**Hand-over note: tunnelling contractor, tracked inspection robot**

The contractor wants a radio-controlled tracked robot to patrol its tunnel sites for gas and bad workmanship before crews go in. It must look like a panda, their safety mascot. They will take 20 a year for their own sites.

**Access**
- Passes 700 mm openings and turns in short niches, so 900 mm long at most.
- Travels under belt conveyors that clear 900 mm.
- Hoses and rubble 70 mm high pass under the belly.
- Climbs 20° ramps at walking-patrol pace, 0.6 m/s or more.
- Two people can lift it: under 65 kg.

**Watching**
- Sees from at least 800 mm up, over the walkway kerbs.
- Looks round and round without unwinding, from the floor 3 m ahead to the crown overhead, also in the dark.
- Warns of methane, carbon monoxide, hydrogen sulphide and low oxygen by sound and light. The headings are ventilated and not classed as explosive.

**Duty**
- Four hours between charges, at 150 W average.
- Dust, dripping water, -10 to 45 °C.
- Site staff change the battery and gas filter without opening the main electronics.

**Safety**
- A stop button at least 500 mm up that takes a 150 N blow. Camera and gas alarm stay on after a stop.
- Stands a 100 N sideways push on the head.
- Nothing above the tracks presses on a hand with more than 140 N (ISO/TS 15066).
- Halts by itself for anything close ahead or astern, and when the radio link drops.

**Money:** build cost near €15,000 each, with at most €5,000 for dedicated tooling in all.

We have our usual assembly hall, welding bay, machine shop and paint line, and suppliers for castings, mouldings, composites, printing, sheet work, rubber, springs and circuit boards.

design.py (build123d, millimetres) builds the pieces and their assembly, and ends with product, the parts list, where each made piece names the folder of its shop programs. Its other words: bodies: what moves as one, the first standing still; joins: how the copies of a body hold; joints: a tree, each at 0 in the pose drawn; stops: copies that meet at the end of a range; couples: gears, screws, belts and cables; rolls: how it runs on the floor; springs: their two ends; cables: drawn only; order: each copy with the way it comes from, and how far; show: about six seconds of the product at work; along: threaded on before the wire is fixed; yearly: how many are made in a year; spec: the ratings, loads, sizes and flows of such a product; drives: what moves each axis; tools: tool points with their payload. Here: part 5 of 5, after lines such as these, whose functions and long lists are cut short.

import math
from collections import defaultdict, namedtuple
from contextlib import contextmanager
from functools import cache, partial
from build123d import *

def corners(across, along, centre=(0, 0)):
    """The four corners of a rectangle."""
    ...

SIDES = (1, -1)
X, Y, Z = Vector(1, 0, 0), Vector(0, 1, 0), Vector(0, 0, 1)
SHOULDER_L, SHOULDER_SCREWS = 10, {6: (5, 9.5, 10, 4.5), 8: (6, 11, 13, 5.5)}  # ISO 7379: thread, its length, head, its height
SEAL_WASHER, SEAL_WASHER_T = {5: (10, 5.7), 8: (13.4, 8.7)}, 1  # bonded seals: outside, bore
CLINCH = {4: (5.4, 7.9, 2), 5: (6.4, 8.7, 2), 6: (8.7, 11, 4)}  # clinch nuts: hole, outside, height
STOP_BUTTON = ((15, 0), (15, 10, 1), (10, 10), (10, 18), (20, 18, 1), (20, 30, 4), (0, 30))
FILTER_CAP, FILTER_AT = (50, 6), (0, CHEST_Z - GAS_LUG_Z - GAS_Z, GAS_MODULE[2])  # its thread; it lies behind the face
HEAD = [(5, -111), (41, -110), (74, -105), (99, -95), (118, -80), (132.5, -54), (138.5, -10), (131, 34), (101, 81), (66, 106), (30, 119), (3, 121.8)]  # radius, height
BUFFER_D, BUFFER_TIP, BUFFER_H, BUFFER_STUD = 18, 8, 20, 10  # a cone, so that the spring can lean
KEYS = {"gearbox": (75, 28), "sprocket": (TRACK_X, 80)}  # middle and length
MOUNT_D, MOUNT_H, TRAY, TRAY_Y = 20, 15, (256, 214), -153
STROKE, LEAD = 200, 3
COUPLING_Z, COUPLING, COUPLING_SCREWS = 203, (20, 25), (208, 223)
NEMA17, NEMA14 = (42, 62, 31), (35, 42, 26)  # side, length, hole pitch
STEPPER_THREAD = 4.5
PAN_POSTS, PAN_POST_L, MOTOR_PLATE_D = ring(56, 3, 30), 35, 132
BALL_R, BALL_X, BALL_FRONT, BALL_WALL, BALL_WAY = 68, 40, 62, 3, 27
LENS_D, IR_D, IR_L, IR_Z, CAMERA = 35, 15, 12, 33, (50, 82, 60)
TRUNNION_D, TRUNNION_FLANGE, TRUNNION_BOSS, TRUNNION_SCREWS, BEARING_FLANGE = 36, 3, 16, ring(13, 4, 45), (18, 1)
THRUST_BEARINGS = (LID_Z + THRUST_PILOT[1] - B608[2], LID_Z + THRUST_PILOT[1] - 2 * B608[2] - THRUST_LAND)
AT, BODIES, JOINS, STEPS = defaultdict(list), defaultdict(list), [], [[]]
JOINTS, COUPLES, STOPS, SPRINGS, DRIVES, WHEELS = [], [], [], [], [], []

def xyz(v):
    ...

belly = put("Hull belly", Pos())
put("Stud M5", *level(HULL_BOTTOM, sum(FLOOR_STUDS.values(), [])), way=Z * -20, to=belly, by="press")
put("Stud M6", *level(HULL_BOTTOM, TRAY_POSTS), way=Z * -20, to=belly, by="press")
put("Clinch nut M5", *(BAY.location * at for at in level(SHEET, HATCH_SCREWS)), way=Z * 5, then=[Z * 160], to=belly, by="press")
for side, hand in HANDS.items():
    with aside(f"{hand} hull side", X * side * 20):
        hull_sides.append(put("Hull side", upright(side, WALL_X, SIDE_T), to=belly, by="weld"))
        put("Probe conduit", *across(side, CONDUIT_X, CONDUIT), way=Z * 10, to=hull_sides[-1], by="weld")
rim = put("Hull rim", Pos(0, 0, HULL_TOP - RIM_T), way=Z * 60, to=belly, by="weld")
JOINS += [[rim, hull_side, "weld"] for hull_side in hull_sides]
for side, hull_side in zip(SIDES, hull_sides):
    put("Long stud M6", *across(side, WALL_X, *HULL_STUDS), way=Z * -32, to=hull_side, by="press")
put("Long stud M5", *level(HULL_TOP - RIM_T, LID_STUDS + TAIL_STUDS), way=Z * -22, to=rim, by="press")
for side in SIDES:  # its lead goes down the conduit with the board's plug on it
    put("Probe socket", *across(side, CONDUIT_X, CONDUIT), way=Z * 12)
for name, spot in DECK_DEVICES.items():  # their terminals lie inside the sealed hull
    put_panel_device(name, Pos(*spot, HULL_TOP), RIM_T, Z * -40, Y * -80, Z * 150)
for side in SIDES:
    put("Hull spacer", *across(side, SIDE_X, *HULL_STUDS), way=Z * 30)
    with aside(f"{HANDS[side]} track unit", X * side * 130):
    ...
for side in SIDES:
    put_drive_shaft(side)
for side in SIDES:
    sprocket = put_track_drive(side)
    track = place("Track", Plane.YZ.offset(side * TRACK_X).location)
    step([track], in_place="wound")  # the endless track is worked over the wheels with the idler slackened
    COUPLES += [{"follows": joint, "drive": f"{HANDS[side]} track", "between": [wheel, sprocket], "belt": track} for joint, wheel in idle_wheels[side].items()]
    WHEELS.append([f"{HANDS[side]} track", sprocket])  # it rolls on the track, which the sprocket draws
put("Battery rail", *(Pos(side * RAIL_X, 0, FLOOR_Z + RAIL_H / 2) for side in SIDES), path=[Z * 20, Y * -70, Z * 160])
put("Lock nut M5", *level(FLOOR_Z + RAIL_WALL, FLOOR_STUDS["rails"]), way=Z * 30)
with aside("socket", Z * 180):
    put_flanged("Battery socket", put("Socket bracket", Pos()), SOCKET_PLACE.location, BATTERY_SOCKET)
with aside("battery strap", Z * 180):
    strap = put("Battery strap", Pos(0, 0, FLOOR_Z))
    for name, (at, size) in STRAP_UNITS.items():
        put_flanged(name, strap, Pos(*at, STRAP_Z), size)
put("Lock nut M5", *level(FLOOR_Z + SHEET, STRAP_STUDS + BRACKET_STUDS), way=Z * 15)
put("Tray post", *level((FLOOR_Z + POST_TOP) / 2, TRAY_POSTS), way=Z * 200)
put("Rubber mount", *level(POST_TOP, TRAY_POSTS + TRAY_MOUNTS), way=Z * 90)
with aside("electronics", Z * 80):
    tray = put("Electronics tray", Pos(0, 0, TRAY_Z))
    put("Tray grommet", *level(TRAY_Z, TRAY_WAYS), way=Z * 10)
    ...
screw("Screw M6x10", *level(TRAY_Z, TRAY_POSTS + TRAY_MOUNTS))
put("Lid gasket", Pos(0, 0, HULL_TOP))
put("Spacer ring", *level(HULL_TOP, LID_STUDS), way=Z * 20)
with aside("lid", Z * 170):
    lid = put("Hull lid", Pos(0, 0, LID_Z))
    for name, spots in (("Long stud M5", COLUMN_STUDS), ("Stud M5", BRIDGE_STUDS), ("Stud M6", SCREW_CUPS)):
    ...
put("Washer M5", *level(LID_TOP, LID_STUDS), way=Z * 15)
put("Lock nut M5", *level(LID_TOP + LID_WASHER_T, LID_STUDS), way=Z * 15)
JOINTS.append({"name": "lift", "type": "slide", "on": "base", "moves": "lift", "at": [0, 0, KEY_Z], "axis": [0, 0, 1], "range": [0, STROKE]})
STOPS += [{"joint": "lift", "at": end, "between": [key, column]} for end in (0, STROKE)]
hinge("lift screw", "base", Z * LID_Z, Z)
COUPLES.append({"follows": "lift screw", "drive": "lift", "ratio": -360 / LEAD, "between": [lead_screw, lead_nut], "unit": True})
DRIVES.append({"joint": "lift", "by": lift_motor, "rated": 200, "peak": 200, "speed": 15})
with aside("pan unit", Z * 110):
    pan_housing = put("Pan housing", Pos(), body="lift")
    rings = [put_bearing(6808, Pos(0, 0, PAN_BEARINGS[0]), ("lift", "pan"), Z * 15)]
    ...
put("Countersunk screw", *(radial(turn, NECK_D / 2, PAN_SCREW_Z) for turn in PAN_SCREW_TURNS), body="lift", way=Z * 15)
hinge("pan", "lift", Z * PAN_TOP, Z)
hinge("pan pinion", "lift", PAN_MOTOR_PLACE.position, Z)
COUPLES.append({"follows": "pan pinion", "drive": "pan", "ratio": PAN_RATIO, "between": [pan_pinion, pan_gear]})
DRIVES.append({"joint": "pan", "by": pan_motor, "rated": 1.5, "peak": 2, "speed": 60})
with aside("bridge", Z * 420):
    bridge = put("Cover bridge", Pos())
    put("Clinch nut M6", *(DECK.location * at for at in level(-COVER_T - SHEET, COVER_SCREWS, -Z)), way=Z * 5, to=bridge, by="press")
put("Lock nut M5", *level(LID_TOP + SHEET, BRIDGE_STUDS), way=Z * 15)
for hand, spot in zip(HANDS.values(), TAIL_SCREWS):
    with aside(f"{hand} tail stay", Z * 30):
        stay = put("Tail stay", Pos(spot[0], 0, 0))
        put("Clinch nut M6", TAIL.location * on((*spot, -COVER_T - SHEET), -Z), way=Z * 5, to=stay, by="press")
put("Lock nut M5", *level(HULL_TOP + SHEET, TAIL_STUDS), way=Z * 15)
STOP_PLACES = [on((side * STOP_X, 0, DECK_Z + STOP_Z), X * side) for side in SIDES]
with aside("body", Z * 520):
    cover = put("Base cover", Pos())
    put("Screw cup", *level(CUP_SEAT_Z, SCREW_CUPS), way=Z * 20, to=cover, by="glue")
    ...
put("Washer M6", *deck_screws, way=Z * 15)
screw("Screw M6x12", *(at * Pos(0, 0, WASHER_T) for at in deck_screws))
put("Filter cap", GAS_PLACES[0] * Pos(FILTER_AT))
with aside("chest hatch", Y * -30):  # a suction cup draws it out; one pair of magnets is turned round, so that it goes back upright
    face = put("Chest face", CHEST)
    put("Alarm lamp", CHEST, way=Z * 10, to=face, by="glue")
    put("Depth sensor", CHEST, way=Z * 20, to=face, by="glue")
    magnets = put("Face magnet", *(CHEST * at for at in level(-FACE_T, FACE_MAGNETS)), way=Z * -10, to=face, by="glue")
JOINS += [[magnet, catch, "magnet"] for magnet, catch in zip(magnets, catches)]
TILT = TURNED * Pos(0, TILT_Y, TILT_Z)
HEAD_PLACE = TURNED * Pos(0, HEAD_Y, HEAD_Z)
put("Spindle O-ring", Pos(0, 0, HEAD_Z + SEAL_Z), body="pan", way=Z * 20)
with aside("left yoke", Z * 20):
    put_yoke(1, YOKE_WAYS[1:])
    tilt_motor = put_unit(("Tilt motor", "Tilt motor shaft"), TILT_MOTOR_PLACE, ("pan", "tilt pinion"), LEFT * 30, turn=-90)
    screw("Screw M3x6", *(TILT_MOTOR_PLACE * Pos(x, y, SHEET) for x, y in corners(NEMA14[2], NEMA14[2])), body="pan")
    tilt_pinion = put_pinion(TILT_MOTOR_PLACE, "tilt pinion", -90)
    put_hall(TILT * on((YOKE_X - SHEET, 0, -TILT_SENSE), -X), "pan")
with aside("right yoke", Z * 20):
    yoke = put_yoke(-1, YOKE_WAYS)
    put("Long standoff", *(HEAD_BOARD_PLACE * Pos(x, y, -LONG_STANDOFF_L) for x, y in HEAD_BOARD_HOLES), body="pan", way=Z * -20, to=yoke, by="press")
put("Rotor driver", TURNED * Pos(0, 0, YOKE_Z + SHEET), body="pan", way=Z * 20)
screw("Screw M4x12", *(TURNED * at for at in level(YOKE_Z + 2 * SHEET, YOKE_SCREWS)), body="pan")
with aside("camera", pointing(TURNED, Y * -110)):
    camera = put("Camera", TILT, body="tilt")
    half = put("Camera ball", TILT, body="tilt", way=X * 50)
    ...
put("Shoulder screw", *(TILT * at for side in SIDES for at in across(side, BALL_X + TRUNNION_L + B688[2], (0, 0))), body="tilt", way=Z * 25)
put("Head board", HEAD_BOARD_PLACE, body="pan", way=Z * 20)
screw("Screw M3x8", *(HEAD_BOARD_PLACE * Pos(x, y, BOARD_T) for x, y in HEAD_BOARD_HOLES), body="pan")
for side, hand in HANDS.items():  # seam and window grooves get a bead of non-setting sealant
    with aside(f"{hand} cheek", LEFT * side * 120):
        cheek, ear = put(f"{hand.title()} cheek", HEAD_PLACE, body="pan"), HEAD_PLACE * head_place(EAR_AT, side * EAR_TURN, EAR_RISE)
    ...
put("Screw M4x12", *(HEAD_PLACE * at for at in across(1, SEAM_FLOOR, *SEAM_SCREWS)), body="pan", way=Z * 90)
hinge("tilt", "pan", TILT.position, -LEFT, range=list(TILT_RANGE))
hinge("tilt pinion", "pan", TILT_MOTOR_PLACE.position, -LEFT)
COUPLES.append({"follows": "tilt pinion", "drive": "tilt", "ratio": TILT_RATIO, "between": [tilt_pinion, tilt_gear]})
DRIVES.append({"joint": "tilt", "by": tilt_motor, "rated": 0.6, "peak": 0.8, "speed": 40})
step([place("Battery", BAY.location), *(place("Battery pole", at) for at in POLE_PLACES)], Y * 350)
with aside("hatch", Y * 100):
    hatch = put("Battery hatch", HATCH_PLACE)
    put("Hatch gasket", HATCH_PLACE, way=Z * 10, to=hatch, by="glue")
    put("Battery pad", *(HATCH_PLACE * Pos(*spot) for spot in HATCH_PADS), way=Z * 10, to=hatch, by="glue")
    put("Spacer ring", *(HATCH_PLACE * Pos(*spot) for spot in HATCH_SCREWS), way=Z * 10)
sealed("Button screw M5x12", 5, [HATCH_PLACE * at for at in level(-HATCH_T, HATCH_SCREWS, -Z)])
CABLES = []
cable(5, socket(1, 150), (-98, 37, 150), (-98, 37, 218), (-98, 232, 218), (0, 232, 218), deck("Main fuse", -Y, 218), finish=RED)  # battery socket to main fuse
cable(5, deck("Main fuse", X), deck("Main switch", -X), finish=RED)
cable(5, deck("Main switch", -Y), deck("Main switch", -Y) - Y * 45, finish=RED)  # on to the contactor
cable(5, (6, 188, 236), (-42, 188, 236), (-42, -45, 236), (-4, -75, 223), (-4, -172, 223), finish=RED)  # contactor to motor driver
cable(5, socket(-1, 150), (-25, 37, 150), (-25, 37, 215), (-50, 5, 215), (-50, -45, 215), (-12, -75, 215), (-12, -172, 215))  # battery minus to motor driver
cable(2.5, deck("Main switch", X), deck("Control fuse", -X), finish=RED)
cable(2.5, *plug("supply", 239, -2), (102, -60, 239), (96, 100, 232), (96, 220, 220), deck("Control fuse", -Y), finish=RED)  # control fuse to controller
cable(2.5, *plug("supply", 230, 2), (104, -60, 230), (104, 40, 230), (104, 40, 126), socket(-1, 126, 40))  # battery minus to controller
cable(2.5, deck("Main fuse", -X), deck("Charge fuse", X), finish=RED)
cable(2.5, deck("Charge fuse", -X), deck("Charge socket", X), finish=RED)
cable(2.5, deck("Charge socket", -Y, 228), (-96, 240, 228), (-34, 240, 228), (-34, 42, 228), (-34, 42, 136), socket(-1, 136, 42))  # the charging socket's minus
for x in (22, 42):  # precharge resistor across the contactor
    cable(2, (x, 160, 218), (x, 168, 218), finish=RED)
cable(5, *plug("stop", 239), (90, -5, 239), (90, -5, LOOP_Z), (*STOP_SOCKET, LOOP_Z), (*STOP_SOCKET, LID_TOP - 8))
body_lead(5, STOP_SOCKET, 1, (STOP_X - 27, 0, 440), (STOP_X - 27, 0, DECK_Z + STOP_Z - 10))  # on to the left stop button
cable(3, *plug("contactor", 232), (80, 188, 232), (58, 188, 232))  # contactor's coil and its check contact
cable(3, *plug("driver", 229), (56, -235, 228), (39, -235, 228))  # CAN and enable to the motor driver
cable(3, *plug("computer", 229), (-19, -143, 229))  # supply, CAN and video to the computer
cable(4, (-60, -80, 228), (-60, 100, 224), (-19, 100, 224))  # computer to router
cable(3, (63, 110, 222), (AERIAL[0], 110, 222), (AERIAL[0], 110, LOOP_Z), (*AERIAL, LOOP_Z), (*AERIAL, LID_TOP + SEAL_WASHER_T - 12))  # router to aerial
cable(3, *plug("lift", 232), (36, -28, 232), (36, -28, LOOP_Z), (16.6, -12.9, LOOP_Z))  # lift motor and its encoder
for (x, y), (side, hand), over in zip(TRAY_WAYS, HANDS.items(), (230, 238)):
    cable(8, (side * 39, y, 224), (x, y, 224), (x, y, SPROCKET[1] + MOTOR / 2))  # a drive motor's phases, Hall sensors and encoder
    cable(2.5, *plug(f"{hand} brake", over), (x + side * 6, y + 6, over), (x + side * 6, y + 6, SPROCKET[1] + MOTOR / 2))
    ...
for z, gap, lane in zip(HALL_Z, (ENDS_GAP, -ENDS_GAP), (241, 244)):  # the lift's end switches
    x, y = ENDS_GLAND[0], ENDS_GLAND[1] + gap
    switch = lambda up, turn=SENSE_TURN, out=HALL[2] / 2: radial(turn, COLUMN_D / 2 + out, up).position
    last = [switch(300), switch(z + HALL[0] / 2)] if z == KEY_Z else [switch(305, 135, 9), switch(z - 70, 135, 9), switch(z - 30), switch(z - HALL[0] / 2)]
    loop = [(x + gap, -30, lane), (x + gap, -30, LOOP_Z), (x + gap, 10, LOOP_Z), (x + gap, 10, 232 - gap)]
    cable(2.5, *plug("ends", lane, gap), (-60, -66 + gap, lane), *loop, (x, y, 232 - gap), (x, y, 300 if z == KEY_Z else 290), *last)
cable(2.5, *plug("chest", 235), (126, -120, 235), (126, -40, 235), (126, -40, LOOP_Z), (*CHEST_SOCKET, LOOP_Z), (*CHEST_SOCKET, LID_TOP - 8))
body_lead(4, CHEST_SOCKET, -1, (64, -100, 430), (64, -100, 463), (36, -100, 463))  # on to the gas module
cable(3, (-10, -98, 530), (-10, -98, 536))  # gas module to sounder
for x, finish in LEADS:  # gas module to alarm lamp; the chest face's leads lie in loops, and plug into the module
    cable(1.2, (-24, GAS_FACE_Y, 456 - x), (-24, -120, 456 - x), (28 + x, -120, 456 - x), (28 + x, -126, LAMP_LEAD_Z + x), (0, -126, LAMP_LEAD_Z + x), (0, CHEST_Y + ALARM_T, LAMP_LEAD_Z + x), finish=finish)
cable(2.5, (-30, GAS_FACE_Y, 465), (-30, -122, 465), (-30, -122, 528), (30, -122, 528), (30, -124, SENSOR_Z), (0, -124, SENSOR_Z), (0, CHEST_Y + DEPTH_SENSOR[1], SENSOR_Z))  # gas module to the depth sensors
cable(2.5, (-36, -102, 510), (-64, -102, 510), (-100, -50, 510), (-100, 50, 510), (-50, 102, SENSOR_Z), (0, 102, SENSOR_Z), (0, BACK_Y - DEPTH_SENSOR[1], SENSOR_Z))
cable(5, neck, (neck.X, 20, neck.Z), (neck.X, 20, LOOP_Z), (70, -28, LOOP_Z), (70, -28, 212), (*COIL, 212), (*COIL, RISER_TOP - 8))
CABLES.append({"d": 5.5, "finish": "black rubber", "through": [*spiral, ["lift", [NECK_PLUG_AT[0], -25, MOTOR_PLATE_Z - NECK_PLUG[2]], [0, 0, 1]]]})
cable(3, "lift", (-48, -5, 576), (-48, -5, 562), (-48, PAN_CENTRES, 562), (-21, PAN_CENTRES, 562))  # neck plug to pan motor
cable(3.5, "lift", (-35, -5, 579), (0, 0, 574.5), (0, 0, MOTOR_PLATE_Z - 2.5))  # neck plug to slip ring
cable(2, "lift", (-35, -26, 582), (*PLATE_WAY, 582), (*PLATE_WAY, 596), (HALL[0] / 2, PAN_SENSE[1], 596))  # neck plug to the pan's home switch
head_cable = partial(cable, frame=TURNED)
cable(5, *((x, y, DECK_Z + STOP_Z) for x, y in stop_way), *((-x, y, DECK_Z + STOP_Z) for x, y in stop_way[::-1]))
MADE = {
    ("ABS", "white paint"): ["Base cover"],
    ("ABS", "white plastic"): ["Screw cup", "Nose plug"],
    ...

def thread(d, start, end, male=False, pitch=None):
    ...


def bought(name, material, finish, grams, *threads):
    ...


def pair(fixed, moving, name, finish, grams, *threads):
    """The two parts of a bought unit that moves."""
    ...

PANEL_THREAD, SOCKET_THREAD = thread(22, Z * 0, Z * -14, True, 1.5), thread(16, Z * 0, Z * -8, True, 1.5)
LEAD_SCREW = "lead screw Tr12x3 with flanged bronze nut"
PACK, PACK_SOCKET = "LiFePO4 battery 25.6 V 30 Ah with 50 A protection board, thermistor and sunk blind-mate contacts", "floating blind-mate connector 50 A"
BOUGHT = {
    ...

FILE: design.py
    "Battery": bought(PACK, "ABS", "#24508c plastic", 6200),
    "Battery pole": bought(PACK, "brass", "brass", 4),
    "Battery socket": bought(PACK_SOCKET, "PA6", "dark grey plastic", 35),
    "Socket terminal": bought(PACK_SOCKET, "brass", "brass", 40),
    "Main fuse": bought("fuse 40 A 32 V in a sealed 22 mm bulkhead holder", "PA6", "black plastic", 40, PANEL_THREAD),
    "Charge fuse": bought("fuse 15 A 32 V in a sealed 22 mm bulkhead holder", "PA6", "black plastic", 40, PANEL_THREAD),
    "Control fuse": bought("fuse 10 A 32 V in a sealed 22 mm bulkhead holder", "PA6", "black plastic", 40, PANEL_THREAD),
    "Chest socket": bought("sealed M12 panel socket, 4 poles, with angled plug", "brass", "nickel", 35, SOCKET_THREAD),
    "Stop socket": bought("sealed M12 panel socket, 4 poles 4 A, B-coded, with angled plug", "brass", "nickel", 35, SOCKET_THREAD),
    "Riser socket": bought("sealed M12 panel socket, 17 poles 1.5 A, with push-pull plug", "brass", "nickel", 30, SOCKET_THREAD),
    "Probe socket": bought("sealed M12 panel socket, 4 poles, with push-pull plug", "brass", "nickel", 30, SOCKET_THREAD),
    "Twin gland": bought("cable gland M16x1.5 with an insert for two 2.5 mm cables", "PA6", "light grey plastic", 7, SOCKET_THREAD),
    "Breather": bought("membrane vent plug M12x1.5, IP68", "PA6", "light grey plastic", 3, thread(12, Z * 0, Z * -8, True, 1.5)),
    "Contactor": bought("contactor 24 V coil, 50 A DC, with auxiliary contact", "PA6", "black plastic", 150),
    "Precharge resistor": bought("metal-clad resistor 47 ohm 25 W", "aluminium", "aluminium", 15),
    "Motor driver": bought("dual brushless motor driver 24 V 2 x 20 A, CAN, with enable input", "aluminium", "black paint", 420),
    "Computer": bought("fanless vision computer 12 V 15 W", "aluminium", "aluminium", 450),
    "Router": bought("radio router with Ethernet switch 12 V 4 W", "aluminium", "dark grey paint", 160),
    "Aerial": bought("whip aerial 2.4 and 5 GHz, M8 stud", "ABS", "light grey plastic", 30, thread(8, Z * 0, Z * -12, True)),
    "Main switch": bought("sealed main switch 40 A 48 V, 22 mm", "PA6", "black plastic", 70, PANEL_THREAD),
    "Stop button": bought("sealed emergency stop button, two break contacts 24 V 6 A, 22 mm", "PA6", "red plastic", 60, PANEL_THREAD),
    "Charge socket": bought("charging socket 30 V 10 A with cap, 22 mm", "PA6", "black plastic", 30, PANEL_THREAD),
    "Panel nut": bought("panel nut M22x1.5", "PA6", "black plastic", 3, thread(22, Z * 0, Z * 6, pitch=1.5)),
    "Range probe": bought("sealed ultrasonic range sensor 24 V 0.3 W, RS-485, 22 mm, with lead and plug", "ABS", "white plastic", 20, PANEL_THREAD),
    "Depth sensor": bought("sealed time-of-flight depth sensor, 8 x 8 zones over 70 x 70 degrees, 24 V 0.5 W, RS-485", "PC", "black plastic", 10),
    "Gas module": bought("four-gas sensor module with plug-in cells for CH4 CO H2S O2 and pump 0.5 l/min, 24 V 2.5 W, RS-485", "ABS", "dark grey plastic", 160,
                         thread(FILTER_CAP[0], FILTER_AT, Vector(FILTER_AT) - Z * FILTER_CAP[1], pitch=1)),
    "Filter cap": bought("screw cap M50x1 with dust filter", "ABS", "dark grey plastic", 12, thread(FILTER_CAP[0], Z * 0, Z * (1 - FILTER_CAP[1]), True, 1)),
    "Sounder": bought("alarm sounder 24 V 1 W", "ABS", "black plastic", 45),
    "Alarm lamp": bought("LED ring lamp 24 V 0.5 W", "PC", "#3a2630 plastic", 5),
    "Eye lamp": bought("LED lamp 24 V 3 W behind a tinted lens", "aluminium", "#20242c plastic", 45),
    "Infrared lamp": bought("infrared LED lamp 12 V 1 W", "aluminium", "#30343c plastic", 5),
    "Fan": bought("fan 40 x 10, 12 V 0.6 W", "PBT-GF30", "black plastic", 14),
    "Camera": bought("HD zoom block camera with night mode, Ethernet, 12 V 4 W", "aluminium", "#2a2e33 plastic", 300,
                     *(thread(3, (side * CAMERA[0] / 2, y, z), (side * (CAMERA[0] / 2 - 9), y, z)) for y, z in TRUNNION_SCREWS for side in SIDES)),
    **pair("Lift motor", "Lift motor shaft", "DC motor 24 V 30 W with 20:1 gearhead, 300 rpm, and Hall encoder", "steel", (570, 10)),
    "Coupling": bought("shaft coupling 20 x 25, bores 8 and 6", "aluminium", "aluminium", 18, *(thread(4, (COUPLING[0] / 2, 0, z), (d / 2, 0, z)) for d, z in zip((8, 6), COUPLING_SCREWS))),
    "Lead screw": bought(LEAD_SCREW, "steel", "steel", 200, thread(8, Z * (THRUST_BEARINGS[1] - 7), Z * (THRUST_BEARINGS[1] + 1), True, 1)),
    "Lead nut": bought(LEAD_SCREW, "phosphor bronze", "brass", 180),
    "Bearing nut": bought("bearing lock nut M8x1", "steel", "blackened steel", 4, thread(8, Z * 0, Z * 5, pitch=1)),
    "Hall switch": bought("Hall switch 3 to 38 V, open drain, 4 mT, flat housing", "PA6", "black plastic", 3),
    "Neck plug": bought("keyed plug and socket, 16 poles 3 A", "PA6", "green plastic", 15),
    **{name: piece for axis, size, rating, grams in (("Pan", NEMA17, "NEMA 17, 0.44 N m, closed loop with encoder and CAN driver, 24 V 0.6 A", 400), ("Tilt", NEMA14, "NEMA 14, 0.5 A 0.23 N m", 210))
       for name, piece in pair(f"{axis} motor", f"{axis} motor shaft", f"stepper motor {rating}", "black paint", (grams, 6), *(thread(3, (x, y, 0), (x, y, -STEPPER_THREAD)) for x, y in corners(size[2], size[2]))).items()},
    **pair("Slip ring", "Slip ring rotor", "capsule slip ring 22 mm, 12 ways 2 A with Ethernet", "black plastic", (35, 10)),
    **pair("Bearing 6001 outer", "Bearing 6001 inner", "sealed ball bearing 6001-2RS 12x28x8", "steel", (14, 8)),

    **pair("Bearing 6808 outer", "Bearing 6808 inner", "sealed ball bearing 6808-2RS 40x52x7", "steel", (18, 15)),
    **pair("Bearing F688 outer", "Bearing F688 inner", "flanged ball bearing F688ZZ 8x16x5", "steel", (2, 2)),
    **{f"Bearing {size} {part}": {"bought": f"BEARING {size}"} for size in (6205, 608) for part in ("inner", "outer")},
    "Shaft seal": bought("double-lip shaft seal 25x37x7 NBR", "rubber NBR", "black rubber", 7),
    "Screw seal": bought("double-lip shaft seal 12x22x5 NBR", "rubber NBR", "black rubber", 3),
    "Seal sleeve": bought("hardened inner ring IR 8x12x10, plunge-ground", "stainless steel", "stainless steel", 5),
    "Wiper": bought("oiled felt wiper ring 146 x 151 x 3.2", "felt", "dark grey plastic", 2),
    **{f"{name.title()} key": bought(f"parallel key DIN 6885 A 6x6x{length}", "steel", "steel", round(0.27 * length)) for name, (middle, length) in KEYS.items()},
    "Tray grommet": bought("grommet for a 28 mm hole", "rubber EPDM", "black rubber", 2),
    "Yoke grommet": bought("grommet for a 16 mm hole", "rubber EPDM", "black rubber", 1),
    "Buffer": bought("conical rubber buffer 18 x 20, M5 stud", "rubber NR", "black rubber", 8, thread(5, Z * 0, Z * -BUFFER_STUD, True)),
    **{f"Bonded seal M{d}": bought(f"bonded sealing washer M{d}", "stainless steel", "stainless steel", 0.4) for d in SEAL_WASHER},
    "Spacer ring": bought("spacer ring 5.3 x 10 x 2", "stainless steel", "stainless steel", 0.9),
    "Rubber mount": bought("rubber mount 20 x 15, M6 male and female", "rubber NR", "black rubber", 16, thread(6, Z * 0, Z * -10, True), thread(6, Z * MOUNT_H, Z * (MOUNT_H - 8))),
    "Hex spacer": bought("hexagon spacer M4 x 35, male and female", "brass", "brass", 12, thread(4, Z * 0, Z * -6, True), thread(4, Z * PAN_POST_L, Z * (PAN_POST_L - 10))),
    **{name: bought(f"shoulder screw ISO 7379 {d}x{SHOULDER_L} M{size[0]}", "stainless steel", "stainless steel", grams, thread(size[0], Z * -SHOULDER_L, Z * (-SHOULDER_L - size[1]), True))
       for name, grams, (d, size) in zip(("Nut screw", "Shoulder screw"), (6, 11), SHOULDER_SCREWS.items())},
    **{f"Gland nut M{d}": bought(f"gland lock nut M{d}x1.5", "brass", "nickel", d // 5, thread(d, Z * 0, Z * 3, pitch=1.5)) for d in (12, 16)},
}
STANDARD = {
    "Housing O-ring": "ORING 48x2", "Spindle O-ring": "ORING 64x2.5", "Dowel": "ISO2338 6x32", "Long dowel": "ISO2338 5x45", "Magnet": "MAGNET 4x4", "Face magnet": "MAGNET 4x2",
    "Jack bolt": "ISO4017 M6x35", "Countersunk screw": "ISO10642 M3x10", "Set screw M3": "ISO4026 M3x4", "Set screw M4": "ISO4026 M4x6",
    "Nut M6": "ISO4032 M6", "Thin nut M8": "ISO4035 M8", "Lock nut M4": "ISO10511 M4", "Lock nut M5": "ISO7040 M5", "Lock nut M6": "ISO7040 M6", "Washer M5": "ISO7089 M5", "Washer M6": "ISO7089 M6",
    "Insert": "INSERT M4x8", "Standoff": "STANDOFF M3x12", "Long standoff": "STANDOFF M3x16", **{f"Clinch nut M{d}": f"CLINCH M{d}" for d in CLINCH},
    "Stud M4": "STUD M4x12", "Stud M5": "STUD M5x15", "Long stud M5": "STUD M5x20", "Stud M6": "STUD M6x15", "Long stud M6": "STUD M6x30",
    **{name: name.replace(kind, norm) for kind, norm in (("Screw", "ISO4762"), ("Button screw", "ISO7380")) for name in AT if name.startswith(kind + " M")},
}

product = {
    "name": "Tracked tunnel inspection robot",
    "yearly": 20,
    "pieces": {
        **{name: {"folder": name.lower().replace(" ", "_"), "material": material, "finish": finish, **({"inside": "black paint"} if "cheek" in name else {})} for (material, finish), names in MADE.items() for name in names},
        **BOUGHT,
        **{name: {"bought": norm, **({"finish": "stainless steel"} if norm.startswith("ISO") else {})} for name, norm in STANDARD.items()},
    },
    "bodies": dict(BODIES),
    "joins": JOINS,
    "joints": sorted(JOINTS, key=lambda joint: joint["on"] != "base"),
    "stops": STOPS,
    "couples": COUPLES,
    "springs": SPRINGS,
    "drives": DRIVES,
    "rolls": {"along": [0, -1, 0], "wheels": WHEELS},
    "tools": [{"on": camera, "at": xyz((TILT * Pos(0, -BALL_FRONT, 0)).position), "payload_kg": 0.3}],
    # Supply rails
    #   Battery, 25.6 V (29.2 on charge), 40 A: battery socket, 40 A fuse, main switch, contactor (cables 1-3; minus 5). Charging socket: 15 A fuse to the main fuse (9, 10; minus 11).
    #   Drive, 25.6 V, 2 x 20 A peak: contactor to the dual motor driver (4), which a resistor across the contactor precharges (12, 13).
    #   +24 V, 5 A: from the main switch through a 10 A fuse (6, 7; minus 8). It feeds the controller's converters, and six branches behind fuses that reset themselves:
    #     stop buttons 2.6 A, neck 1.1 A, chest 0.5 A, each side probe and the lift's end switches 0.1 A. No other rail leaves the hull but RUN.
    #   RUN, 24 V, 2.6 A: back from the two stop buttons in series (14, 15, 56), whose second contacts tell the controller. It feeds the contactor's coil (16), both brakes, the lift bridge and the track driver's enable (17),
    #     and the pan and tilt drivers through a 1.1 A fuse of their own. Each of the neck's two rails has two cores of the spiral lead and a 2 A way of the slip ring.
    #   +12 V, 2 A (computer and router, 18 and 19), +5 V, 1 A (gate buffer, lift encoder) and +3.3 V: converters on the controller. +12 V, 1 A (camera) and +3.3 V: converters on the head board.
    # Drivers and inputs
    #   Track motors with their Hall sensors and encoders: dual motor driver (22, 26), commanded over CAN (17).
    #   Brakes (23, 27) and contactor (16): the controller's switches, whose gates a buffer drives with 5 V. Contactor's check contact: a controller input (16).
    #   Range probes at the sides: +24 V and RS-485, down the conduits to their sockets (24, 28) and on by their own leads (25, 29).
    #   Lift motor and encoder: DRV8871 bridge, limited to a push of 200 N up and to 0.43 A down, and timer inputs on the controller (21). End switches: controller inputs (30, 31).
    #   Gas module and its pump: +24 V and RS-485 through the chest socket (32, 33); it switches the sounder (34) and the alarm lamp (35, 36).
    #   Depth sensors in chest and back: +24 V and RS-485, looped through the gas module (37, 38). The controller halts the tracks for anything within 0.6 m of the end that leads, and when the radio link drops.
    #   Neck: controller to riser socket (39), spiral lead to the neck plug (40). Pan motor and encoder: its own driver, on RUN and CAN (41). Pan home switch: the neck's +24 V and a controller input (43).
    #   Head board: neck plug to slip ring (42), and its rotor to the board (44). Tilt motor: A4988, set to 0.7 A peak (45). Tilt home switch (46). Camera: +12 V and Ethernet (47).
    #   Eye lamps: switches on the head board (48, 51). Infrared lamps (49, 50, 52, 53) and fan (54, 55): the camera's own outputs. Aerial: router (20).
    "cables": CABLES,
    "order": STEPS[0],
    "show": [
        {"move": {"roll": 500}, "seconds": 1.5},
        {"light": True, "move": {"lift": STROKE}, "seconds": 1.5},
        {"move": {"pan": 70, "tilt": 70}, "seconds": 1},
        {"move": {"pan": -360, "tilt": -15}, "seconds": 2},
        {"move": {"lift": 0, "tilt": 0}, "seconds": 1},
    ],
    "spec": {"grams": 55000, "volts": 25.6, "watts": 150, "run_hours": 4, "loads": [
        {"joint": "left track", "newton_metres": 30},
        {"on": "Left cheek-1", "newtons": 100, "way": [-1, 0, 0], "at": xyz((HEAD_PLACE * Pos(HEAD[6][0], 0, HEAD[6][1])).position)},  # a hand's push on the head
        {"on": "Stop button-1", "newtons": 150, "way": xyz(-X), "at": xyz((STOP_PLACES[0] * Pos(0, 0, STOP_BUTTON[-1][1])).position)},
    ]},
}
